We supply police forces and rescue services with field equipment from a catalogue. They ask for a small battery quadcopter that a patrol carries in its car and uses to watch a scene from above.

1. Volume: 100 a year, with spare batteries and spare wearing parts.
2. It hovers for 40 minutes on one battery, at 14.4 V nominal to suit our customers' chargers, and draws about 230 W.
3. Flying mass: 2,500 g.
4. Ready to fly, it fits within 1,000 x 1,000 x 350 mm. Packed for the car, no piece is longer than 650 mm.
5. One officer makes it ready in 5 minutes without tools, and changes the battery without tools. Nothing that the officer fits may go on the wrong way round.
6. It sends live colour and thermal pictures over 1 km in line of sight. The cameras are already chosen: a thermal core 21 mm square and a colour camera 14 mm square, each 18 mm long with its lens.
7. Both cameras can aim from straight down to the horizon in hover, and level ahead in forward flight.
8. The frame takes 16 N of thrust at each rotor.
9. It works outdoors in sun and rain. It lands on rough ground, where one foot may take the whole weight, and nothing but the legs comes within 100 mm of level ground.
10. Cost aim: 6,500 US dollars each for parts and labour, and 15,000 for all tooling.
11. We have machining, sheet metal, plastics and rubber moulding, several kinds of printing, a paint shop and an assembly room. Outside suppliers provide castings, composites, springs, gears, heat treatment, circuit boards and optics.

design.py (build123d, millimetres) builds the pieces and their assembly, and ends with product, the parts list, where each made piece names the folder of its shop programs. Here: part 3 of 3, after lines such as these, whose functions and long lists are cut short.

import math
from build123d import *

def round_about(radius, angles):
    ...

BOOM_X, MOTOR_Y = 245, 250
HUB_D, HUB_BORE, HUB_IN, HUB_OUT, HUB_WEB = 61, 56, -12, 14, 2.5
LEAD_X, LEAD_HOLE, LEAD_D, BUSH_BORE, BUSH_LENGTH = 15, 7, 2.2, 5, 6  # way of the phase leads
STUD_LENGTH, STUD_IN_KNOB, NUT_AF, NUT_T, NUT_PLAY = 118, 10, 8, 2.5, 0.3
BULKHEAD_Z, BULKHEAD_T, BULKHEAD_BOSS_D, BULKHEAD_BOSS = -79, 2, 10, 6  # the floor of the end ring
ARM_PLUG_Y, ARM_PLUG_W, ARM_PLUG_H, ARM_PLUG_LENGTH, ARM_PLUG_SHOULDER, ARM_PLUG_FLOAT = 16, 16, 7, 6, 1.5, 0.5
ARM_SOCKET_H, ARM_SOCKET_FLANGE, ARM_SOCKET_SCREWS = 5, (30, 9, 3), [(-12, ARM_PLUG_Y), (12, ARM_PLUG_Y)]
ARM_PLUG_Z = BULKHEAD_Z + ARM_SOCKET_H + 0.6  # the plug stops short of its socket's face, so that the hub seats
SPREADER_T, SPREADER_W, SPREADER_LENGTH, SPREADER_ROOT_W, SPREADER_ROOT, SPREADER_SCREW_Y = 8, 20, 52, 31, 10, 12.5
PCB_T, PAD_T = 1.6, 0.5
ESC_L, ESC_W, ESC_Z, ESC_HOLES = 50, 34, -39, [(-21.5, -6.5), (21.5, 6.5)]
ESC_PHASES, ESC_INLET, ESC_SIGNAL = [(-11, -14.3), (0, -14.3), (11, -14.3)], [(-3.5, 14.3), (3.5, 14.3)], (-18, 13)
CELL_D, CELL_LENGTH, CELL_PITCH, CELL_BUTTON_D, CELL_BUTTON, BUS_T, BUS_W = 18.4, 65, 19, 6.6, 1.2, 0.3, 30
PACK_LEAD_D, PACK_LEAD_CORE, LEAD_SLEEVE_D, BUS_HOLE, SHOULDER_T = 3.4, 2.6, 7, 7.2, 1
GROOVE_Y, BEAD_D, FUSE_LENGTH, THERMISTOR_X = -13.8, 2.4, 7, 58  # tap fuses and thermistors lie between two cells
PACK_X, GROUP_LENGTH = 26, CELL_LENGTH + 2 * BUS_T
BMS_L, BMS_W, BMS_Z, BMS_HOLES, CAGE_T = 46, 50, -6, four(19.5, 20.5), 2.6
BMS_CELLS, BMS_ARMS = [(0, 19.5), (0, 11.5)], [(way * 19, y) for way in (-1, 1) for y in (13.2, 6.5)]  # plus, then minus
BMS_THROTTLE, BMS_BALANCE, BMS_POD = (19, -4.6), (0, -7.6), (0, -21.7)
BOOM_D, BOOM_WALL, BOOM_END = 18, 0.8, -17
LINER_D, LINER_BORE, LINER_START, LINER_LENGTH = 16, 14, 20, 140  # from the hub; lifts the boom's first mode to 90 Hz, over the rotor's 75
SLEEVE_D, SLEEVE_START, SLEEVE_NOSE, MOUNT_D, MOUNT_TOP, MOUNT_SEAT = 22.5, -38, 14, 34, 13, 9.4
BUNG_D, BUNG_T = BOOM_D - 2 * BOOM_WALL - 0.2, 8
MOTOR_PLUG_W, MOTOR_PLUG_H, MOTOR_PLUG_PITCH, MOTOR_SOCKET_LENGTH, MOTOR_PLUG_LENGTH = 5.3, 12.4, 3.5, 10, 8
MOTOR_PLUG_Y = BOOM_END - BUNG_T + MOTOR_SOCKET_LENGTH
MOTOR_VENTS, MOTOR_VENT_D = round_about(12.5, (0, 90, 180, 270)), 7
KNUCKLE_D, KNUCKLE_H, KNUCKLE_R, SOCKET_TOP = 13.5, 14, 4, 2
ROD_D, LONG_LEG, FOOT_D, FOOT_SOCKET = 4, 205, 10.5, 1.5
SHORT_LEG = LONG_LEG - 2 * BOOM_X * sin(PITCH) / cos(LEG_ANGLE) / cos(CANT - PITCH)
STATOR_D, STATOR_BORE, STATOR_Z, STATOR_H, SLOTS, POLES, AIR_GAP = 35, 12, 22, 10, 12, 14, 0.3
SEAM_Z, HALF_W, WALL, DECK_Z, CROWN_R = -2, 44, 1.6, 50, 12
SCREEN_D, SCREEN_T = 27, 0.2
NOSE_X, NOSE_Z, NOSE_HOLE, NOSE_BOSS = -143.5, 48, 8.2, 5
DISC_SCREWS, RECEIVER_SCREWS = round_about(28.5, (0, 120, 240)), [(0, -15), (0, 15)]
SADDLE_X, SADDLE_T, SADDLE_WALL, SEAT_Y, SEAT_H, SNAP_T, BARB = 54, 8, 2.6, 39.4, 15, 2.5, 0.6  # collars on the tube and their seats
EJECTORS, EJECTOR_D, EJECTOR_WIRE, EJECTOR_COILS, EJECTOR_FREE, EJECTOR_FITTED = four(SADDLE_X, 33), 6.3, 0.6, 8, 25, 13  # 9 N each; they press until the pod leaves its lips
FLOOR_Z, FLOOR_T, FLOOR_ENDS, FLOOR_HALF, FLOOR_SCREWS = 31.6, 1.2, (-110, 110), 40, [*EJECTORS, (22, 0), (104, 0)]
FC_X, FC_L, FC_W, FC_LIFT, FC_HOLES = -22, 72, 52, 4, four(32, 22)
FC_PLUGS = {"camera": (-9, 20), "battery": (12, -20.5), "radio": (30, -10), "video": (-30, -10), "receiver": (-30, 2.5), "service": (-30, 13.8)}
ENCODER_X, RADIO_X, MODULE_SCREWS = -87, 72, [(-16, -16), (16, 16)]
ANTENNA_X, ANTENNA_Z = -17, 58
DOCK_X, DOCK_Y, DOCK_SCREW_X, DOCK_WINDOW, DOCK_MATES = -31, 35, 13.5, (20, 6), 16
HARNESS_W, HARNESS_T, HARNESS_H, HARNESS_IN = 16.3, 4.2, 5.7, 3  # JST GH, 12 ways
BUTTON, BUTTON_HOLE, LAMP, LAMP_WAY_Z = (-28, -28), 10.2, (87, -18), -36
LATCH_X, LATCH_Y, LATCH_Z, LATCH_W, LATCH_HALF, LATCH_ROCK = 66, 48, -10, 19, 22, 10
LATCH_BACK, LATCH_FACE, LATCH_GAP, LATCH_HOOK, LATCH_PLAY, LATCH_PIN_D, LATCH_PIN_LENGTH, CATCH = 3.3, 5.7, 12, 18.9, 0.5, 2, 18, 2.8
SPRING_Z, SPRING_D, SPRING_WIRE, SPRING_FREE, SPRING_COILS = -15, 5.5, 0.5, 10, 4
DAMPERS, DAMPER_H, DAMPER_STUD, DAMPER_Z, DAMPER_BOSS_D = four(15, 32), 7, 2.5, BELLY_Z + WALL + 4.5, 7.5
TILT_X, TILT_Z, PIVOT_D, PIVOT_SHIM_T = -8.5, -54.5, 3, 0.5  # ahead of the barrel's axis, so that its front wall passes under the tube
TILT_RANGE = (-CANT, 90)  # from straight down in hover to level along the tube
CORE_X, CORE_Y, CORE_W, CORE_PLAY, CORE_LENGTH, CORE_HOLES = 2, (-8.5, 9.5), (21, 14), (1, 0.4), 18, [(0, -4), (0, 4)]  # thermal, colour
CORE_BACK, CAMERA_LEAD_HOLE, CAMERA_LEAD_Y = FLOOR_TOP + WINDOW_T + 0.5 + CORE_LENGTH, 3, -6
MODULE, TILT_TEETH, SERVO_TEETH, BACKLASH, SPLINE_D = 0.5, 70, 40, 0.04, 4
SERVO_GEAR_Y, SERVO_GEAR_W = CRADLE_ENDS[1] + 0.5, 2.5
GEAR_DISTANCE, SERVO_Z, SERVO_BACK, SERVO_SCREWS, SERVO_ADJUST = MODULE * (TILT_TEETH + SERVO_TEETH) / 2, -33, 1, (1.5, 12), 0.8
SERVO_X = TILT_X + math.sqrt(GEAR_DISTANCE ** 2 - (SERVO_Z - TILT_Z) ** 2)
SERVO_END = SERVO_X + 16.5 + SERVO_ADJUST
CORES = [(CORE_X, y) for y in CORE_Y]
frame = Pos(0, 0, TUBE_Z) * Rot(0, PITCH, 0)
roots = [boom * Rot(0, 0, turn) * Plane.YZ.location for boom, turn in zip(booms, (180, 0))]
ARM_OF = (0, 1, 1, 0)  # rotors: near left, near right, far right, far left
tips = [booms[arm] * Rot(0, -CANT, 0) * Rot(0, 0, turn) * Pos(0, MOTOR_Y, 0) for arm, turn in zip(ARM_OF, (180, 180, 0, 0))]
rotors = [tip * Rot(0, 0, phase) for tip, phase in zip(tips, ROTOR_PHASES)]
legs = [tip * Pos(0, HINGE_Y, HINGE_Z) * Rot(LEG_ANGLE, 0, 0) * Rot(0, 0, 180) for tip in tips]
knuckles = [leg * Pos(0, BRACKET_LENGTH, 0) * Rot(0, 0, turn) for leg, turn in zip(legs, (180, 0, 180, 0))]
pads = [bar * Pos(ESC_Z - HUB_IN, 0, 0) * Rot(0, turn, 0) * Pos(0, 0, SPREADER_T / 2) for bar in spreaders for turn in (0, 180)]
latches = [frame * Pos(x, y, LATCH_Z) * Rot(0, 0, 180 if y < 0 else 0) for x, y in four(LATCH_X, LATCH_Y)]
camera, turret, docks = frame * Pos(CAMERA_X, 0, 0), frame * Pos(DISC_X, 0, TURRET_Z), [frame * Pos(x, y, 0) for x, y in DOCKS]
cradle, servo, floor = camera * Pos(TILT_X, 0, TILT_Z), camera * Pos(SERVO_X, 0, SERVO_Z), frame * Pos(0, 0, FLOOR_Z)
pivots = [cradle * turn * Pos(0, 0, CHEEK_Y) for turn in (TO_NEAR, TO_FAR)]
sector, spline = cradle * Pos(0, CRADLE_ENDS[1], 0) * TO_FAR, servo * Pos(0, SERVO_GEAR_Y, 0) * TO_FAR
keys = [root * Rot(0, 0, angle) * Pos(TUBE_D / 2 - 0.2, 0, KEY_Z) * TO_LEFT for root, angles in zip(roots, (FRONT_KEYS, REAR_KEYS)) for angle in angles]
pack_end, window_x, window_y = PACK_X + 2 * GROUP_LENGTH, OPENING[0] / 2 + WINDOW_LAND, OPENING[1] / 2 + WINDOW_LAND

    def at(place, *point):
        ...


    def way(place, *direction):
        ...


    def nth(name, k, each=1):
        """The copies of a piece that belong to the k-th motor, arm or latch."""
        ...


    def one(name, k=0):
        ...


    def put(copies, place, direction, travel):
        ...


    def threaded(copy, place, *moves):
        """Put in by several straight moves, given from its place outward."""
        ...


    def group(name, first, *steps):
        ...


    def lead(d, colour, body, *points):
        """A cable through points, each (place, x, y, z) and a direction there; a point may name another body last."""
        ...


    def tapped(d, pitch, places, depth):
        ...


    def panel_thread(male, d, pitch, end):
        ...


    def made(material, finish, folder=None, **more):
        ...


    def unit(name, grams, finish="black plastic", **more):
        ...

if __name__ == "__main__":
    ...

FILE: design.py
    X, Y, Z, NX, NY, NZ = (1, 0, 0), (0, 1, 0), (0, 0, 1), (-1, 0, 0), (0, -1, 0), (0, 0, -1)
    ALLOY, BLACK_ALLOY, BLACK, WHITE = "aluminium 6061-T6", "#18181a anodised", "#17171a plastic", "#f4f4f0 plastic"

    MOTOR = "frameless brushless outrunner motor 3510, 12 slots, 14 poles, 380 rpm/V, 14.4 V 200 W, sensorless"
    SERVO = "wing servo 20 x 7 x 16.6 with gearbox and potentiometer, 180 deg, 5 V, 0.15 N m"
    pieces = {
        "Fuselage tube": made("phenolic laminate", "#141414 paint"),
        "Boom": made(ALLOY, "#e6dcc6 paint"),
        **{name: made("steel DC01", "nickel") for name in ("Bus plate", "Terminal plate")},  # battery strip that is bought plated, and spot-welded through its nickel
        **{name: made("PA6-GF30", "#202024 plastic") for name in ("Anticlockwise propeller", "Clockwise propeller")},
        **{name: made(ALLOY, BLACK_ALLOY) for name in ("Front hub", "Rear hub", "Front end ring", "Rear end ring", "Motor base", "Motor bell", "Leg bracket", "Camera barrel", "Camera cradle")},
        **{name: made(ALLOY, "aluminium") for name in ("Heat spreader", "Tilt gear")},
        **{name: made("ASA", BLACK) for name in ("Motor mount", "Antenna disc", "Camera yoke", "Cell holder", "Board cage", "Plug carrier", "Controller guard", "Tube collar",
                                                "Battery dock", "Boom bung")},
        **{name: made("FR4", "green plastic") for name in ("Flight board", "Battery board", "Speed controller")},
        "Lower housing": made("ASA", "#232528 plastic"), "Pod shell": made("ASA", "#f4f4f0 paint"), "Boom collar": made("ASA", WHITE), "Latch": made("ASA", "#8e8e88 plastic"),
        "End cap": made("ASA", WHITE), "Servo gear": made("acetal (POM)", WHITE),
        "White knob": made("ASA", WHITE, "knob"), "Black knob": made("ASA", BLACK, "knob"),
        "Bright flux ring": made("mild steel S235", "nickel", "flux_ring"),
        "Black flux ring": made("mild steel S235", "black paint", "flux_ring"),  # the same ring, lacquered over its nickel
        "Motor shaft": made("stainless steel 420", "stainless steel"), "Leg stay": made("stainless spring steel 301", "stainless steel"),
        **{name: made("stainless steel 304", "stainless steel") for name in ("Latch spring", "Ejector spring")}, "Propeller plate": made("aluminium 5052-H32", BLACK_ALLOY),
        "Pod floor": made("aluminium 5052-H32", "aluminium"), "Ball foot": made("rubber EPDM", "black rubber"),
        **{name: made("foam", "dark grey foam") for name in ("Pack cushion", "Camera gasket")}, "Pack insulator": made("ABS V0", WHITE), "Shoulder insulator": made("ABS V0", WHITE),
        "Thermal pad": made("silicone", "light blue rubber"),  # filled to conduct heat
        "Battery cell": unit("lithium-ion cell 18650, 3.6 V 3.0 Ah, 15 A", 46, "#3f9b57 plastic", material="steel DC01"),
        "Lead sleeve": unit("silicone-coated glass-fibre sleeving 7 x 6", 1.8, "white rubber", material="silicone"),
        "Tap fuse": unit("insulated axial fuse 2.4 x 7, 1 A", 0.2, "green plastic"), "Cell thermistor": unit("NTC thermistor bead 10k, with leads", 0.2),
        "Long leg rod": unit(f"pultruded carbon fibre rod 4, {SOCKET_TOP + LONG_LEG + FOOT_SOCKET:.0f} long", 4.1),
        "Short leg rod": unit(f"pultruded carbon fibre rod 4, {SOCKET_TOP + SHORT_LEG + FOOT_SOCKET:.0f} long", 3),
        "Boom liner": unit(f"carbon fibre tube 16 x 14, {LINER_LENGTH} long", 10.2),
        "Motor stator": unit(MOTOR, 46, "copper"), "Motor magnet rotor": unit(MOTOR, 14, "nickel"),
        "Tilt servo case": unit(SERVO, 5.5, threads=tapped(2, 0.4, [(x, SERVO_BACK, 0) for x in SERVO_SCREWS], (0, 4.5, 0))),
        "Tilt servo output": unit(SERVO, 0.5, "brass", threads=tapped(2, 0.4, [(0, 0, SERVO_GEAR_W - 0.05)], (0, 0, -4.95))),
        **{name: unit(kind, grams, threads=tapped(2, 0.4, [(x, y, 0) for x, y in CORE_HOLES], (0, 0, -4))) for name, kind, grams in (
            ("Thermal camera", "thermal camera core 640 x 512 with 9 mm lens, 5 V 0.5 W", 18), ("Colour camera", "colour camera 14 x 14 with M12 lens, 5 V 0.6 W", 5))},
        **{name: unit(kind, grams, "aluminium", threads=tapped(2.5, 0.45, [(x, y, 0) for x, y in MODULE_SCREWS], (0, 0, 6))) for name, kind, grams in (
            ("Video processor", "two-channel video encoder module with heat sink, 9 to 17 V 3 W", 32), ("Radio module", "digital data link module with heat sink, 9 to 17 V 4 W", 42))},
        "Satellite receiver": unit("GNSS receiver with patch antenna and compass, 5 V 0.3 W", 22, threads=tapped(2.5, 0.45, [(x, y, 0) for x, y in RECEIVER_SCREWS], (0, 0, 5))),
        "Link antenna": unit("printed 2.4 GHz dipole antenna 40 x 28 with coaxial lead", 3, "green plastic"),
        "Thermal window": unit("germanium window 35 x 23.4 x 1", 4.3, "#2a1c18 paint", material="glass"),
        "Colour window": unit("glass window 35 x 23.4 x 1", 2, "clear", material="glass"),
        "Arm socket": unit("sealed keyed blind-mate socket with flange, 2 ways of 30 A and 2 for signals", 3, "yellow plastic",
                           threads=tapped(2.5, 0.45, [(x, y, 0) for x, y in ARM_SOCKET_SCREWS], (0, 0, -ARM_SOCKET_FLANGE[2]))),
        "Arm plug": unit("keyed blind-mate plug, floating, 2 ways of 30 A and 2 for signals", 2, "yellow plastic"),
        "Motor socket": unit("sealed keyed socket, 3 ways, 15 A", 1.2, "yellow plastic"), "Motor plug": unit("sealed keyed plug, 3 ways, 15 A", 1.2, "yellow plastic"),
        "Pod socket": unit("sealed keyed blind-mate socket, 12 ways, 3 A, with a header", 4), "Harness plug": unit("keyed latching crimp plug JST GH, 12 ways, 1.25 pitch, 1 A", 0.3, WHITE),
        "Pod plug": unit("keyed blind-mate plug, 12 ways, 3 A, floating", 5, threads=tapped(2.5, 0.45, [(-DOCK_SCREW_X, 0, 0), (DOCK_SCREW_X, 0, 0)], (0, 0, -6))),
        "Power button": unit("sealed push button 10 mm, 24 V 0.1 A", 4, threads=panel_thread(True, 10, 0.75, -8)),
        "Service socket": unit("sealed panel socket 8 mm, 4 ways, for the serial line", 4, threads=panel_thread(True, 8, 0.5, -9)),
        "Button nut": unit("panel nut M10 x 0.75", 0.7, "nickel", threads=panel_thread(False, 10, 0.75, 2)),
        "Socket nut": unit("panel nut M8 x 0.5", 0.6, "nickel", threads=panel_thread(False, 8, 0.5, 2)),
        "Status lamp": unit("blue LED 5 mm, 20 mA", 0.3, "#5a82e6 plastic"), "Breather vent": unit("push-in membrane vent 5 mm", 0.2),
        "Vent patch": unit("self-adhesive vent membrane 9 mm", 0.02, WHITE), "Vent screen": unit(f"self-adhesive water-repellent vent mesh {SCREEN_D} mm", 0.1),
        "Ball plunger": unit("press-fit spring ball plunger 4 x 5, stroke 0.8, 2.5 to 6 N", 0.3, "stainless steel", material="stainless steel 303"),
        "Hinge bush": unit("aluminium spacer bush 5 x 2.1 x 16", 0.7, "aluminium", material=ALLOY),
        **{name: unit("rubber cable bush 7 x 5 x 6", 0.15, "black rubber", material="rubber EPDM") for name in ("Hub lead bush", "Motor lead bush")},
        "Camera damper": unit("rubber vibration mount 6 x 7, M2.5 male and female", 0.7, "black rubber", threads=[
            *tapped(2.5, 0.45, [(0, 0, DAMPER_H)], (0, 0, -4.5)), {"male": True, "d": 2.5, "pitch": 0.45, "from": [0, 0, 0], "to": [0, 0, -DAMPER_STUD]}]),
        "Shaft shim": unit("stainless shim washer 4 x 5.6 x 0.2", 0.02, "stainless steel"), "Pivot shim": unit("stainless shim washer 3 x 4.3 x 0.5", 0.03, "stainless steel"),
        # Screws and pins are stainless. Each screw has a dry locking patch on its thread; liquid thread lock would crack the ASA.
        "Barrel screw": {"bought": "ISO10642 M2x6", "finish": "blackened stainless steel"},
        **{name: {"bought": standard} for standard, names in {
            "BEARING 684": ("Motor bearing outer ring", "Motor bearing inner ring"), "BEARING 683": ("Tilt bearing outer ring", "Tilt bearing inner ring"),
            "DIN6799 3.2": ("Shaft clip",), "ORING 48x1.5": ("Hub seal",), "ORING 54x1": ("Cap seal",), "ORING 5x1.5": ("Knob seal",),
            "ISO7089 M2": ("Gear washer",), "ISO7089 M3": ("Motor washer",), f"ROD M5x{STUD_LENGTH}": ("Thumb screw stud",), "STANDOFF M2.5x4": ("Board standoff",),
            "INSERT M3x4": ("Floor insert",), "INSERT M2.5x4": ("Socket insert", "Disc insert", "Damper insert"), "TAPPING 2.2x6.5": ("Cage screw", "Guard screw"), "ISO4035 M5": ("Stud nut",),
            "ISO2338 4x8": ("Hub key",), "ISO2338 3x6": ("Short pivot pin",), "ISO2338 3x10": ("Long pivot pin",), "ISO2338 2x6": ("Gear pin", "Mount pin"),
            "ISO2338 2x4": ("Clocking pin",), "ISO2338 2x18": ("Latch pin",), "ISO7380 M2.5x8": ("Carrier screw",),
            "ISO7045 M2x4": ("Camera screw", "Gear screw"), "ISO7045 M2x6": ("Servo screw",), "ISO4762 M2x25": ("Leg screw",), "ISO7380 M2.5x5": ("Board screw", "Arm socket screw"),
            "ISO7380 M2.5x6": ("Socket screw", "Yoke screw", "Module screw", "Plug screw", "Turret screw", "Spreader screw", "Controller screw"),
            "ISO4762 M3x5": ("Floor screw",), "ISO7380 M3x10": ("Propeller screw",), "ISO4762 M3x8": ("Motor screw",)}.items() for name in names},
    }
    for name, piece in pieces.items():
        if "bought" not in piece:
            piece["folder"] = piece["folder"] or name.lower().replace(" ", "_")

    KNOBS, HUBS, RINGS = ("White knob-1", "Black knob-1"), ("Front hub-1", "Rear hub-1"), ("Front end ring-1", "Rear end ring-1")
    PLATES = ("Terminal plate-1", *nth("Bus plate", 0, 6), "Terminal plate-2")  # along the tube, two to a group of cells
    FLUX_RINGS = ("Bright flux ring-1", "Black flux ring-1", "Bright flux ring-2", "Black flux ring-2")
    PROPELLERS = ("Anticlockwise propeller-1", "Clockwise propeller-1", "Anticlockwise propeller-2", "Clockwise propeller-2")
    RODS = ("Long leg rod-1", "Short leg rod-1", "Short leg rod-2", "Long leg rod-2")
    bodies = {
        "frame": ["Fuselage tube-1"],
        **{f"rotor {k + 1}": [FLUX_RINGS[k], PROPELLERS[k], *nth("Motor bearing inner ring", k, 2), *nth("Propeller screw", k, 2),
                              *(one(name, k) for name in ("Motor bell", "Motor shaft", "Motor magnet rotor", "Shaft shim", "Shaft clip", "Propeller plate"))] for k in range(4)},
        "camera": [*map(one, ("Camera cradle", "Thermal camera", "Colour camera", "Tilt gear", "Gear pin", "Short pivot pin", "Long pivot pin")),
                   *map(one, ("Camera barrel", "Thermal window", "Colour window", "Camera gasket")), *nth("Barrel screw", 0, 2),
                   *nth("Camera screw", 0, 4), *nth("Pivot shim", 0, 2), *nth("Tilt bearing inner ring", 0, 2)],
        "servo": ["Tilt servo output-1", "Servo gear-1", "Gear washer-1", "Gear screw-1"],
        "pod": [*map(one, ("Pod shell", "Pod floor", "Flight board", "Video processor", "Radio module", "Link antenna", "Service socket", "Satellite receiver", "Antenna disc")),
                *(copy for name, count in (("Floor insert", 6), ("Floor screw", 6), ("Board standoff", 4), ("Board screw", 4), ("Module screw", 4), ("Pod plug", 2), ("Plug screw", 4),
                                           ("Disc insert", 3), ("Turret screw", 5), ("Ejector spring", 4), ("Vent screen", 2), ("Socket nut", 1)) for copy in nth(name, 0, count))],
        **{f"latch {k + 1}": [one("Latch", k), one("Latch pin", k)] for k in range(4)},
    }

    joins = [*([name, "Fuselage tube-1", "glue"] for name in ("Breather vent-1", "Battery dock-1", *RINGS, *nth("Tube collar", 0, 2), *nth("Clocking pin", 0, 4))),
             *([name, "Lower housing-1", "snap"] for name in nth("Tube collar", 0, 2)),
             *([name, "Pod shell-1", "glue"] for name in ("Link antenna-1", *nth("Vent screen", 0, 2))), ["Status lamp-1", "Lower housing-1", "glue"],
             *([one("Ejector spring", k), one("Floor screw", k), "press"] for k in range(4)),
             *([one("Tap fuse", k), PLATES[n], "solder"] for k, n in enumerate((2, 4, 5))), ["Thermal window-1", "Colour window-1", "glue"],
             *([name, "Camera barrel-1", "glue"] for name in ("Thermal window-1", "Colour window-1")), ["Camera gasket-1", "Camera cradle-1", "glue"],
             *([name, "Camera yoke-1", "glue"] for name in nth("Tilt bearing outer ring", 0, 2)),
             *([name, "Camera cradle-1", "press"] for name in ("Short pivot pin-1", "Long pivot pin-1", "Gear pin-1")),
             ["Tilt bearing inner ring-1", "Short pivot pin-1", "press"], ["Tilt bearing inner ring-2", "Long pivot pin-1", "press"],
             ["Servo gear-1", "Tilt servo output-1", "press"],  # on a spline that cuts its own teeth, drawn round
             *([one("Harness plug", k), one("Pod socket", k), "press"] for k in range(2)),  # they latch
             *([insert, piece, "press"] for inserts, piece in ((nth("Socket insert", 0, 2) + nth("Damper insert", 0, 4), "Lower housing-1"), (nth("Socket insert", 1, 2), "Battery dock-1"),
                                                               (nth("Floor insert", 0, 6), "Pod shell-1"), (nth("Disc insert", 0, 3), "Antenna disc-1"))
               for insert in inserts),  # knurled, and set hot
             *([name, "Pod floor-1", "press"] for name in nth("Board standoff", 0, 4))]
    for k in range(2):
        holders = nth("Cell holder", k, 3)  # from the middle of the tube outward
        joins += [[one(a, k), b, "glue"] for a, b in (
            ("Vent patch", RINGS[k]), ("Boom", HUBS[k]), ("Thumb screw stud", KNOBS[k]), ("Pack cushion", one("Pack insulator", k)), ("Pack insulator", holders[2]),
            ("Lead sleeve", PLATES[3 + k]), ("Cell thermistor", one("Battery cell", 4 + 4 * k)))]
        joins += [[one("Ball plunger", k), one("Plug carrier", k), "press"]]
        joins += [[name, HUBS[k], how] for piece, how in (("Hub key", "press"), ("Hub lead bush", "glue")) for name in nth(piece, k, 2)]
        joins += [[holders[0], "Board cage-1", "glue"], [holders[2], "Fuselage tube-1", "glue"]]
        joins += [[PLATES[4 * k + 1], PLATES[4 * k + 2], "solder"]]  # at one edge, and then folded together
        joins += [[name, cell_copy, "glue"] for n, g in enumerate(((1, 0), (2, 3))[k]) for name in holders[n:n + 2] for cell_copy in nth("Battery cell", g, 4)]
    for k in range(4):
        joins += [[cell_copy, plate, "weld"] for cell_copy in nth("Battery cell", k, 4) for plate in PLATES[2 * k:2 * k + 2]]
        joins += [[one(a, k), b, how] for a, b, how in (
            ("Motor mount", one("Boom", ARM_OF[k]), "glue"), ("Boom collar", one("Boom", ARM_OF[k]), "glue"), ("Boom bung", one("Boom", ARM_OF[k]), "glue"),
            ("Boom liner", one("Boom", ARM_OF[k]), "glue"), ("Motor socket", one("Boom bung", k), "glue"), ("Motor plug", one("Motor socket", k), "press"),
            ("Hinge bush", one("Motor mount", k), "glue"), ("Motor lead bush", one("Motor base", k), "glue"), ("Shoulder insulator", one("Battery cell", 4 * k), "glue"),
            ("Leg stay", one("Leg bracket", k), "glue"), ("Leg bracket", RODS[k], "glue"), ("Ball foot", RODS[k], "glue"), ("Motor stator", one("Motor base", k), "glue"),
            ("Motor shaft", one("Motor bell", k), "press"), ("Motor bell", FLUX_RINGS[k], "glue"), ("Motor magnet rotor", FLUX_RINGS[k], "glue"),
            ("Shaft clip", one("Motor shaft", k), "snap"), ("Latch pin", one("Latch", k), "press"))]
        joins += [[name, one("Motor mount", k), "glue"] for name in nth("Mount pin", k, 2)]
        joins += [[name, one("Motor base", k), how] for name, how in zip(nth("Motor bearing outer ring", k, 2), ("press", "glue"))]  # the upper one with retaining compound
        joins += [[name, one("Motor shaft", k), "press"] for name in nth("Motor bearing inner ring", k, 2)]  # a push fit that the bell's nose and the clip locate

    def pack_steps(k):
        steps, out = [], (NX, X)[k]
        for g in (2 * k, 2 * k + 1):
            steps += [group(f"cell group {g + 1}", PLATES[2 * g], put(nth("Battery cell", g, 4), frame, X, 20), put(one("Shoulder insulator", g), frame, X, 20),
                            put(PLATES[2 * g + 1], frame, X, 20))]
        fuses = [put(one("Tap fuse", n), frame, NY, 15) for n in ((0,), (1, 2))[k]]
        holders = [put(one("Cell holder", 3 * k + n), frame, out, 150) for n in range(3)]
        return [{"group": f"pack {k + 1}", "steps": [*steps, {"put": [f"@cell group {2 * k + 1}"]}, put(f"@cell group {2 * k + 2}", frame, X, 20),
                                                      put(one("Lead sleeve", k), roots[k], NZ, 140), *fuses, put(one("Cell thermistor", k), frame, NY, 15), *holders]},
                put(f"@pack {k + 1}", frame, out, 20), *(put(one(name, k), frame, out, 15) for name in ("Pack insulator", "Pack cushion", "Arm socket"))]

    def tube_end_steps(k):
        return [group(f"end ring {k + 1}", RINGS[k], put(one("Vent patch", k), roots[k], NZ, 10)), put(f"@end ring {k + 1}", roots[k], Z, 75),
                put(one("Clocking pin", 2 + k), frame, Z, 10), put(nth("Arm socket screw", k, 2), roots[k], Z, 75)]

    def dock_steps(k):
        return [group(f"dock {k + 1}", one("Pod socket", k), put(one("Harness plug", k), frame, NZ, 10)), put(f"@dock {k + 1}", frame, Z, 35), put(nth("Socket screw", k, 2), frame, Z, 35)]

    def tip_steps(k):
        """The socket is soldered to the controller's leads outside the boom, and then potted in.
        No press force passes a bearing's balls: the upper bearing goes onto the shaft by its inner ring, and a hollow anvil backs the lower inner ring as the shaft enters it."""
        tip, bearing = tips[k], lambda n: [one("Motor bearing outer ring", 2 * k + n), one("Motor bearing inner ring", 2 * k + n)]
        turning = [group(f"magnets {k + 1}", FLUX_RINGS[k], put(one("Motor magnet rotor", k), tip, Z, 20)),
                   group(f"bell {k + 1}", one("Motor bell", k), put(one("Motor shaft", k), tip, NZ, 20), put(bearing(1), tip, NZ, 25), put(f"@magnets {k + 1}", tip, NZ, 30))]
        return [put(one("Boom collar", k), tip, Y, 115), group(f"bung {k + 1}", one("Boom bung", k), put(one("Motor socket", k), tip, Y, 15)), put(f"@bung {k + 1}", tip, Y, 15),
                group(f"mount {k + 1}", one("Motor mount", k), put(one("Hinge bush", k), tip, X, 25)), put(f"@mount {k + 1}", tip, Y, 30),
                *(put(one("Mount pin", 2 * k + n), tip, out, 15) for n, out in enumerate((NX, X))),
                threaded(one("Motor plug", k), tip, (0, 6, 0), (0, 0, 25)),
                group(f"motor {k + 1}", one("Motor base", k), put(bearing(0), tip, NZ, 10),
                      put(one("Motor lead bush", k), tip, NZ, 10), put(one("Motor stator", k), tip, Z, 20),
                      *turning, put(f"@bell {k + 1}", tip, Z, 30), put(one("Shaft shim", k), tip, NZ, 10), put(one("Shaft clip", k), rotors[k], NX, 25)),
                put(f"@motor {k + 1}", tip, Z, 15), put(nth("Motor washer", k, 4), tip, NZ, 30), put(nth("Motor screw", k, 4), tip, NZ, 30),
                put(one("Leg stay", k), knuckles[k], X, 30), put(one("Leg bracket", k), legs[k], NZ, 20), put(one("Leg screw", k), legs[k], NX, 30),
                put(RODS[k], legs[k], NZ, 15), put(one("Ball foot", k), legs[k], NZ, 15)]

    def arm_steps(k):
        root, boards, ends = roots[k], [], [n for n in range(4) if ARM_OF[n] == k]
        for n in (2 * k, 2 * k + 1):
            boards += [put(one("Thermal pad", n), pads[n], Z, 10), put(one("Speed controller", n), pads[n], Z, 10), put(nth("Controller screw", n, 2), pads[n], Z, 12)]
        return [group(f"arm {k + 1}", HUBS[k], *(put(one("Hub key", n), keys[n], NZ, 12) for n in (2 * k, 2 * k + 1)), put(one("Hub seal", k), root, NZ, 15),
                      group(f"boom {k + 1}", one("Boom", k), *(put(one("Boom liner", n), tips[n], Y, 220) for n in ends)), put(f"@boom {k + 1}", root, X, 280),
                      put(nth("Hub lead bush", k, 2), root, NZ, 28), group(f"controllers {k + 1}", one("Heat spreader", k), *boards),
                      put(f"@controllers {k + 1}", root, NZ, 30), put(nth("Spreader screw", k, 2), root, Z, 35), *(step for n in ends for step in tip_steps(n)),
                      group(f"cap {k + 1}", one("End cap", k), put(one("Cap seal", k), root, NZ, 10), put(one("Knob seal", k), root, Z, 10)), put(f"@cap {k + 1}", root, Z, 10),
                      group(f"thumb screw {k + 1}", KNOBS[k], put(one("Thumb screw stud", k), root, NZ, 15)), put(f"@thumb screw {k + 1}", root, Z, 115),
                      *(put(name, root, NZ, 25) for name in nth("Stud nut", k, 2)),
                      group(f"carrier {k + 1}", one("Plug carrier", k), put(one("Ball plunger", k), root, NY, 10)), put(f"@carrier {k + 1}", root, Y, 20),
                      put(nth("Carrier screw", k, 2), root, Y, 12), put(one("Arm plug", k), root, NZ, 12), put(one("Controller guard", k), root, NZ, 60),
                      put(nth("Guard screw", k, 2), root, NZ, 15)),
                put(f"@arm {k + 1}", root, Z, 80)]

    tilt_bearing = [[one("Tilt bearing outer ring", k), one("Tilt bearing inner ring", k)] for k in range(2)]
    order = [
        {"put": ["Fuselage tube-1"]},
        group("battery", "Board cage-1", put("Battery board-1", frame, Y, 55), put(nth("Cage screw", 0, 4), frame, Z, 35), *pack_steps(0), *pack_steps(1)),
        put("@battery", frame, X, 400), put("Breather vent-1", frame, Z, 10),
        *(step for k, out in enumerate((NX, X)) for step in (put(one("Tube collar", k), frame, out, 185), put(one("Clocking pin", k), frame, Z, 10), *tube_end_steps(k))),
        group("battery dock", "Battery dock-1", put(nth("Socket insert", 1, 2), frame, Z, 20)), put("@battery dock", frame, NY, 15), *dock_steps(1),
        group("housing", "Lower housing-1", put(nth("Socket insert", 0, 2), frame, Z, 20), put(nth("Damper insert", 0, 4), frame, Z, 55),
              put("Power button-1", frame, NY, 20), put("Button nut-1", frame, Y, 15), put("Status lamp-1", frame, Y, 10), put(nth("Camera damper", 0, 4), frame, Z, 55),
              group("camera unit", "Camera yoke-1",
                    group("servo", "Tilt servo case-1", put("Tilt servo output-1", frame, Y, 10), put("Servo gear-1", frame, Y, 10)),
                    put("@servo", frame, NZ, 40), put(nth("Servo screw", 0, 2), frame, NY, 35), put("Gear washer-1", frame, Y, 15), put("Gear screw-1", frame, Y, 20),
                    group("cradle", "Camera cradle-1", put(["Thermal camera-1", "Colour camera-1"], frame, NZ, 25), put(nth("Camera screw", 0, 4), frame, Z, 10),
                          put("Camera gasket-1", frame, NZ, 10), put("Gear pin-1", frame, Y, 10), put("Tilt gear-1", frame, Y, 10)),
                    put("@cradle", frame, (TILT_X - SERVO_X, 0, TILT_Z - SERVO_Z), 35), put("Short pivot pin-1", frame, NY, 15), put("Long pivot pin-1", frame, Y, 15),
                    *(put(copies, pivots[k], Z, 10) for k in range(2) for copies in (one("Pivot shim", k), tilt_bearing[k])),
                    group("barrel", "Camera barrel-1", put("Thermal window-1", frame, Z, 25), put("Colour window-1", frame, Z, 25)),
                    put("@barrel", frame, NZ, 25), put(nth("Barrel screw", 0, 2), frame, NZ, 10)),
              put("@camera unit", frame, Z, 85), put(nth("Yoke screw", 0, 4), frame, Z, 45), *dock_steps(0)),
        put("@housing", frame, NZ, 55), *arm_steps(0), *arm_steps(1),
        group("pod", "Pod shell-1", put(nth("Floor insert", 0, 6), frame, NZ, 45), put("Link antenna-1", frame, NZ, 95), put("Service socket-1", frame, NX, 15),
              put("Vent screen-1", frame, Y, 10), put("Vent screen-2", frame, NY, 10),
              put("Socket nut-1", frame, X, 10), put("Satellite receiver-1", frame, Z, 10), group("disc", "Antenna disc-1", put(nth("Disc insert", 0, 3), frame, NZ, 10)), put("@disc", frame, Z, 15),
              put(nth("Turret screw", 0, 5), frame, NZ, 15),
              group("avionics", "Pod floor-1", put(nth("Board standoff", 0, 4), frame, NZ, 10), put("Flight board-1", frame, Z, 10), put(nth("Board screw", 0, 4), frame, Z, 10),
                    put(["Video processor-1", "Radio module-1"], frame, Z, 10), put(nth("Module screw", 0, 4), frame, NZ, 10),
                    put(nth("Pod plug", 0, 2), frame, NZ, 10), put(nth("Plug screw", 0, 4), frame, Z, 10)),
              put("@avionics", frame, NZ, 55), put(nth("Floor screw", 0, 6), frame, NZ, 45), put(nth("Ejector spring", 0, 4), frame, NZ, 40)),
        put("@pod", frame, Z, 45),
        *(step for k in range(4) for step in (put(one("Latch spring", k), latches[k], Y, 12), put(one("Latch", k), latches[k], Y, 15), put(one("Latch pin", k), latches[k], X, 25))),
        *(step for k in range(4) for step in (put(PROPELLERS[k], tips[k], Z, 15), put(one("Propeller plate", k), tips[k], Z, 10), put(nth("Propeller screw", k, 2), tips[k], Z, 20))),
    ]

    # Supply rails
    #   Pack, 14.4 V, 12 Ah, 173 Wh: 16 cells, by two 12 AWG leads to the battery board; 16 A in hover, 57 A for seconds. The leads run back along the pack's axis,
    #     so that their field cancels the cells' at the compass. Each tap has a 1 A fuse at its plate; a thermistor in each half stops charge and discharge.
    #   The tube is the battery. To change it: press the four latches, lift the pod off, pull the housing off, unscrew the two knobs.
    #     It is charged off the aircraft, through an arm socket; the charger wakes it at its dock.
    #   Arms, 14.4 V, 28 A each at peak, each fused at 30 A: battery board, twisted 14 AWG pair, arm socket and plug, 18 AWG pair to each speed controller.
    #   Pod, 14.4 V, 1 A, behind a 2 A resettable fuse: battery board, battery dock, pod plug, flight board; from there to the radio and the video processor.
    #   5 V, 1 A: step-down converter on the flight board, for servo, cameras, lamp and satellite receiver. 3.3 V, 0.3 A: processor and sensors.
    # Motors 1 to 4: speed controller, which measures its current and limits it to 14 A, by three phase leads through hub and boom to the plug in the motor mount;
    #   they have no brake, and their windings serve as the encoder. Each rotor hovers at 3300 rpm on 0.14 N m, and lifts 13 N at 4500 rpm.
    # Battery dock: the pod's supply, four throttle signals that go on to the arm plugs, the pack's state to the processor, and the two wires of the button.
    # Housing's socket: the tilt servo with its potentiometer, the cameras, the button, and the lamp, which the processor switches to ground from 5 V.
    # Video: cameras, flight board, video processor, and from there by an Ethernet cable to the radio.
    # Stop: the power button opens the battery board's switch, which feeds all drives; the controllers also stop when the throttle signal ends.
    # The tube is sealed and breathes through its membrane vent, each arm through a patch in the end ring.
    #   Pod, housing, barrel and motor mounts shed rain and drain, and the pod's boards are lacquered.
    # Signal, button, lamp and camera cables have two or more cores in one jacket; the twisted pairs are drawn straight
    cables = []
    top, plug_back, under = SPREADER_T / 2 + PAD_T + PCB_T, ARM_PLUG_Z + ARM_PLUG_LENGTH, SEAM_Z + HARNESS_IN - HARNESS_H
    for k in range(4):
        root, tip = roots[ARM_OF[k]], tips[k]
        out = (1, -1, 1, -1)[k]  # the side of the hub on which this motor lies
        for n, (colour, (x, y), (u, v)) in enumerate(zip(("yellow", "blue", "white"), ESC_PHASES, round_about(1.3, (90, 210, 330)))):
            z, way_z, vent_y = ESC_Z + x, (n - 1) * MOTOR_PLUG_PITCH, MOTOR_VENTS[1][1] + v
            cables.append(lead(LEAD_D, colour, "frame", (root, (out * top, y, z), (out, 0, 0)), (root, (out * LEAD_X + u, y + 7 + v, z + 6), (0, 1, 0.7)),
                               (root, (out * LEAD_X + u, v, HUB_IN - 1), Z), (root, (out * LEAD_X + u, v, HUB_IN + 5), Z), (root, (out * (LEAD_X + 9), v, -out * u), (out, 0, 0)),
                               (tip, (0, BOOM_END - 60, way_z), Y), (tip, (0, BOOM_END - BUNG_T, way_z), Y)))
            cables.append(lead(LEAD_D, colour, "frame", (tip, (0, MOTOR_PLUG_Y + MOTOR_PLUG_LENGTH, way_z), Y), (tip, (u, 5 - n, way_z + 1.5 - n / 2), (0, 1, 0.5 - n / 6)),
                               (tip, (u, vent_y, MOUNT_TOP - 1), Z), (tip, (u, vent_y, STATOR_Z - 1.5), Z)))
        for n, (colour, (x, y)) in enumerate(zip(("red", "black"), ESC_INLET)):
            cables.append(lead(LEAD_D, colour, "frame", (root, (out * (2.6 + 2.3 * n), ARM_PLUG_Y + 1, plug_back), Z), (root, (out * (7.5 + 2.4 * n), 19 - n, -57), (out * 0.7, -0.1, 1)),
                               (root, (out * 13.5, y + 1, ESC_Z - out * x - 7), Z), (root, (out * top, y, ESC_Z - out * x), (-out, 0, 0))))
        cables.append(lead(1.2, "grey", "frame", (root, (out * 0.7, ARM_PLUG_Y, plug_back), Z), (root, (out * 0.7, 19, -59), (0, 0.3, 1)), (root, (out * 5, 19.5, -52), (out, -0.1, 0.7)),
                           (root, (out * 13, 14.5, ESC_Z - out * ESC_SIGNAL[0] + out * 4), (out * 0.3, -0.5, -out)), (root, (out * (top + 4), ESC_SIGNAL[1], ESC_Z - out * ESC_SIGNAL[0]), (-out, 0, 0))))
    board_top = BMS_Z + PCB_T
    for s, colour, (x, y) in zip((1, -1), ("red", "black"), BMS_CELLS):
        cables.append(lead(PACK_LEAD_D, colour, "frame", (frame, (s * (pack_end - BUS_T), 0, 0), (-s, 0, 0)), (frame, (s * (PACK_X - 3), 0, 0), (-s, 0, 0)),
                           (frame, (s * 7, y * 0.45, 7), (-s * 0.75, 0.65, 0.1)), (frame, (x, y, board_top), (-s * 0.1, 0.3, -1))))
        for (pad_x, pad_y), y, d, wire in zip((BMS_ARMS[2], BMS_THROTTLE, BMS_ARMS[3]), (2.7, -2.4, 0), (2.6, 1.4, 2.6), ("red", "grey", "black")):
            cables.append(lead(d, wire, "frame", (frame, (s * pad_x, pad_y, board_top), (-s * 0.6, 0, 1)), (frame, (s * 14, (y + pad_y) / 2, 11), (0, (y - pad_y) / 25, 1)),
                               (frame, (s * (PACK_X - 2), y, 22), (s, 0, 0)), (frame, (s * (pack_end - 5), y, 22), (s, 0, 0)),
                               (frame, (s * (BOOM_X + BULKHEAD_Z - ARM_SOCKET_FLANGE[2]), y, ARM_PLUG_Y + 2.5), (s, 0, -0.5))))
        for start, y, z, way_x in ((PACK_X + GROUP_LENGTH - BUS_T - FUSE_LENGTH, -22, 1, 2.5), (THERMISTOR_X, -20.5, -0.5, 3.75)):  # to a tap's fuse, and to a thermistor
            cables.append(lead(1, "white", "frame", (frame, (s * start, GROOVE_Y, 0), (-s, -0.3, 0)), (frame, (s * (start - 16), y, z), (-s, 0, 0)), (frame, (s * (PACK_X - 3), y, z), (-s, 0, 0)),
                               (frame, (s * 10, -13, 6 + z), (-s, 0.8, 0.1)), (frame, (BMS_BALANCE[0] + s * way_x, BMS_BALANCE[1], board_top + 4), NZ)))
    plug = {name: (FC_X + x, y, FC_LIFT + PCB_T + 4) for name, (x, y) in FC_PLUGS.items()}
    dock = docks[0]
    cables += [
        lead(PACK_LEAD_D, "blue", "frame", (frame, (-PACK_X, 0, -12), X), (frame, (PACK_X, 0, -12), X)),
        lead(1, "white", "frame", (frame, (PACK_X - FUSE_LENGTH, GROOVE_Y, 0), NX), (frame, (7, -9, 4), (-1, 0.3, 0.1)), (frame, (*BMS_BALANCE, board_top + 4), NZ)),
        lead(1, "grey", "frame", (frame, (BMS_POD[0], -BMS_W / 2, board_top + 2), (0, -1, -0.3)), (docks[1], (0, 6, -7), (0, -0.2, -1)), (docks[1], (0, 3, -11), NY),
             (docks[1], (0, 0, under), Z)),  # a flat cable of 12 ways
        *(lead(1, colour, "frame", (dock, (4 + 1.25 * n, 0, under), NZ), (frame, (DOCK_X + 14, DOCK_Y + 2, n - 22), X), (servo, (18, 33, 9 + n), (1, -0.4, -0.2)),
               (servo, (23, 16, 5 + n), NY), (servo, (15, 8 + n, 3.5), (-1, 0, -0.5))) for n, colour in enumerate(("orange", "red", "brown"))),
        lead(1.5, "red", "frame", (dock, (-6, 0, under), NZ), (frame, (DOCK_X - 8, 26, -26), (0, -1, -1)), (frame, (DOCK_X - 8, 0, -34), NY),
             (frame, (BUTTON[0] - 3, -20, BUTTON[1] - 2), (0.4, -1, 0.3)), (frame, (BUTTON[0], -HALF_W + 12, BUTTON[1]), NY)),
        lead(1.2, "blue", "frame", (dock, (-3.5, 0, under), NZ), (frame, (DOCK_X + 14, DOCK_Y + 3, -25), X), (frame, (35, DOCK_Y, -27), (1, -0.3, -0.2)),
             (frame, (SADDLE_X - 9, 22, -31), NY), (frame, (SADDLE_X - 8, 8, -34), (0.3, -1, 0)),
             (frame, (SADDLE_X, 0, LAMP_WAY_Z), X), (frame, (LAMP[0] - 10, -24, -29), (0.5, -1, 0.6)), (frame, (LAMP[0], -HALF_W + WALL + 1, LAMP[1]), NY)),
        *(lead(1.2, "black", "frame", (dock, (n, 0, under), NZ), (frame, (DOCK_X + 14, DOCK_Y - 1, n * 0.7 - 17), (1, 0, -0.1)), (camera, (26, DOCK_Y - 2, n * 0.7 - 19), (1, -0.3, -0.2)),
               (camera, (37 + n * 0.7, 16, -27), (0.1, -1, -0.35)), (camera, (37 + n * 0.7, 2, -32), (0, -1, -0.2)),
               (camera, (SERVO_END + 3, CAMERA_LEAD_Y - n * 0.65, SERVO_Z), NX), (camera, (SERVO_END, CAMERA_LEAD_Y - n * 0.65, SERVO_Z), NX),
               *((camera, *point, "camera") for point in loop), (camera, (*core, CORE_BACK), NZ, "camera"))
          for n, core, loop in ((1, CORES[0], [((-14, -13, -33), (0.1, -0.7, -0.1)), ((-4, -19, -34), (0.9, 0.3, -0.1))]),
                                (-1, CORES[1], [((-6, -3, -35.5), (0, 1, -0.4))]))),  # a slack loop over the cradle takes the tilt
        lead(2.5, "grey", "pod", (dock, (0, 0, FLOOR_Z), Z), (floor, (DOCK_X, DOCK_Y - 8, 12), NY), (floor, plug["camera"], (0, -1, -1))),
        lead(2.5, "grey", "pod", (docks[1], (0, 0, FLOOR_Z), Z), (floor, (-4, 7 - DOCK_Y, 12), (-0.6, 1, 0)), (floor, plug["battery"], (-0.4, 1, -1))),
        lead(2.6, "blue", "pod", (floor, (ENCODER_X + 21, -3, 9), X), (floor, (FC_X - 18, -4, 13), X), (floor, (22, -6.5, 13), X), (floor, (RADIO_X - 25, -4, 9), X)),  # Ethernet
        lead(2, "black", "pod", (floor, plug["radio"], (1, 0, 0.4)), (floor, (RADIO_X - 25, plug["radio"][1], 7), X)),
        lead(2, "black", "pod", (floor, plug["video"], (-1, 0, 0.4)), (floor, (ENCODER_X + 21, plug["video"][1], 7), NX)),
        lead(2, "grey", "pod", (floor, plug["receiver"], (-1, 0, 1)), (turret, (24, 0, -12), (-1, 0, 0.2)), (turret, (10, 0, 0), Z)),
        lead(2, "red", "pod", (frame, (NOSE_X + 9, 0, NOSE_Z), X), (turret, (0, 8, -12), X), (turret, (36, 12, -12), X), (floor, plug["service"], (1, 0, -1))),
        lead(1.2, "black", "pod", (floor, (RADIO_X - 25, 7, 9), NX), (floor, (20, 7, 10), NX), (frame, (ANTENNA_X + 19, 0, 47), (-1, -0.4, 0.7)), (frame, (ANTENNA_X + 12, -1, ANTENNA_Z), Z)),
    ]

    opened = {f"latch {k + 1}": LATCH_ROCK for k in range(4)}

    def spin(turns):
        return {f"rotor {k + 1}": 360 * turns * (-1) ** k for k in range(4)}

    product = {
        "name": "Police surveillance quadcopter drone", "yearly": 100, "balances": True, "pieces": pieces, "bodies": bodies, "joins": joins,
        "joints": [
            *({"name": f"rotor {k + 1}", "type": "hinge", "on": "frame", "moves": f"rotor {k + 1}", "at": at(tip, 0, 0, STATOR_Z), "axis": way(tip, *Z)} for k, tip in enumerate(tips)),
            # The barrel and its windows turn with the cameras, toward the nose.
            {"name": "camera tilt", "type": "hinge", "on": "frame", "moves": "camera", "at": at(cradle), "axis": Y, "range": list(TILT_RANGE)},
            {"name": "tilt servo", "type": "hinge", "on": "frame", "moves": "servo", "at": at(spline), "axis": Y},
            *({"name": f"latch {k + 1}", "type": "hinge", "on": "frame", "moves": f"latch {k + 1}", "at": at(place), "axis": way(place, *NX), "range": [0, LATCH_ROCK]}
              for k, place in enumerate(latches)),
            {"name": "pod", "type": "slide", "on": "frame", "moves": "pod", "at": at(frame), "axis": way(frame, *Z), "range": [0, 40], "comes_out": True, "after": opened, "holds_by": "hand"}],
        "stops": [*({"joint": f"latch {k + 1}", "at": angle, "between": [one("Latch", k), "Lower housing-1"]} for k in range(4) for angle in (0, LATCH_ROCK)),
                  {"joint": "pod", "at": 0, "between": ["Pod shell-1", "Lower housing-1"]}],
        "couples": [{"follows": "tilt servo", "drive": "camera tilt", "ratio": -TILT_TEETH / SERVO_TEETH, "between": ["Servo gear-1", "Tilt gear-1"]}],

        "springs": [*({"copy": one("Latch spring", k), "from": ["frame", at(place, 0, HALF_W - LATCH_Y, SPRING_Z)], "to": [f"latch {k + 1}", at(place, 0, LATCH_BACK, SPRING_Z)]}
                      for k, place in enumerate(latches)),
                    *({"copy": one("Ejector spring", k), "from": ["frame", at(floor, x, y, -EJECTOR_FITTED)], "to": ["pod", at(floor, x, y, 0)]} for k, (x, y) in enumerate(EJECTORS))],
        "drives": [*({"joint": f"rotor {k + 1}", "by": [one("Motor stator", k), one("Motor magnet rotor", k)], "rated": 0.2, "peak": 0.35, "speed": 4500 * 6, "brake": False} for k in range(4)),
                   {"joint": "camera tilt", "by": ["Tilt servo case-1", "Tilt servo output-1"], "rated": 0.06, "peak": 0.17, "speed": 100, "brake": False}],
        "tools": [{"on": "Colour camera-1", "at": at(camera, *CORES[1], CORE_BACK - CORE_LENGTH), "payload_kg": 0}],  # the cameras are its whole payload
        "cables": cables, "order": order,
        "show": [{"move": spin(1), "seconds": 1.2}, {"move": {**spin(4), "camera tilt": TILT_RANGE[1]}, "seconds": 1.4, "steady": True},
                 {"move": {**spin(9), "camera tilt": TILT_RANGE[0]}, "seconds": 2, "steady": True}, {"move": {**spin(12), "camera tilt": 0}, "seconds": 1.4, "steady": True}],
        "spec": {"grams": 2500, "volts": 14.4, "watts": 230, "run_hours": 0.67, "use": "outdoor",
                 "loads": [{"on": "Motor base-1", "newtons": 16, "way": way(tips[0], *Z)}]},  # full thrust on a fresh pack
    }
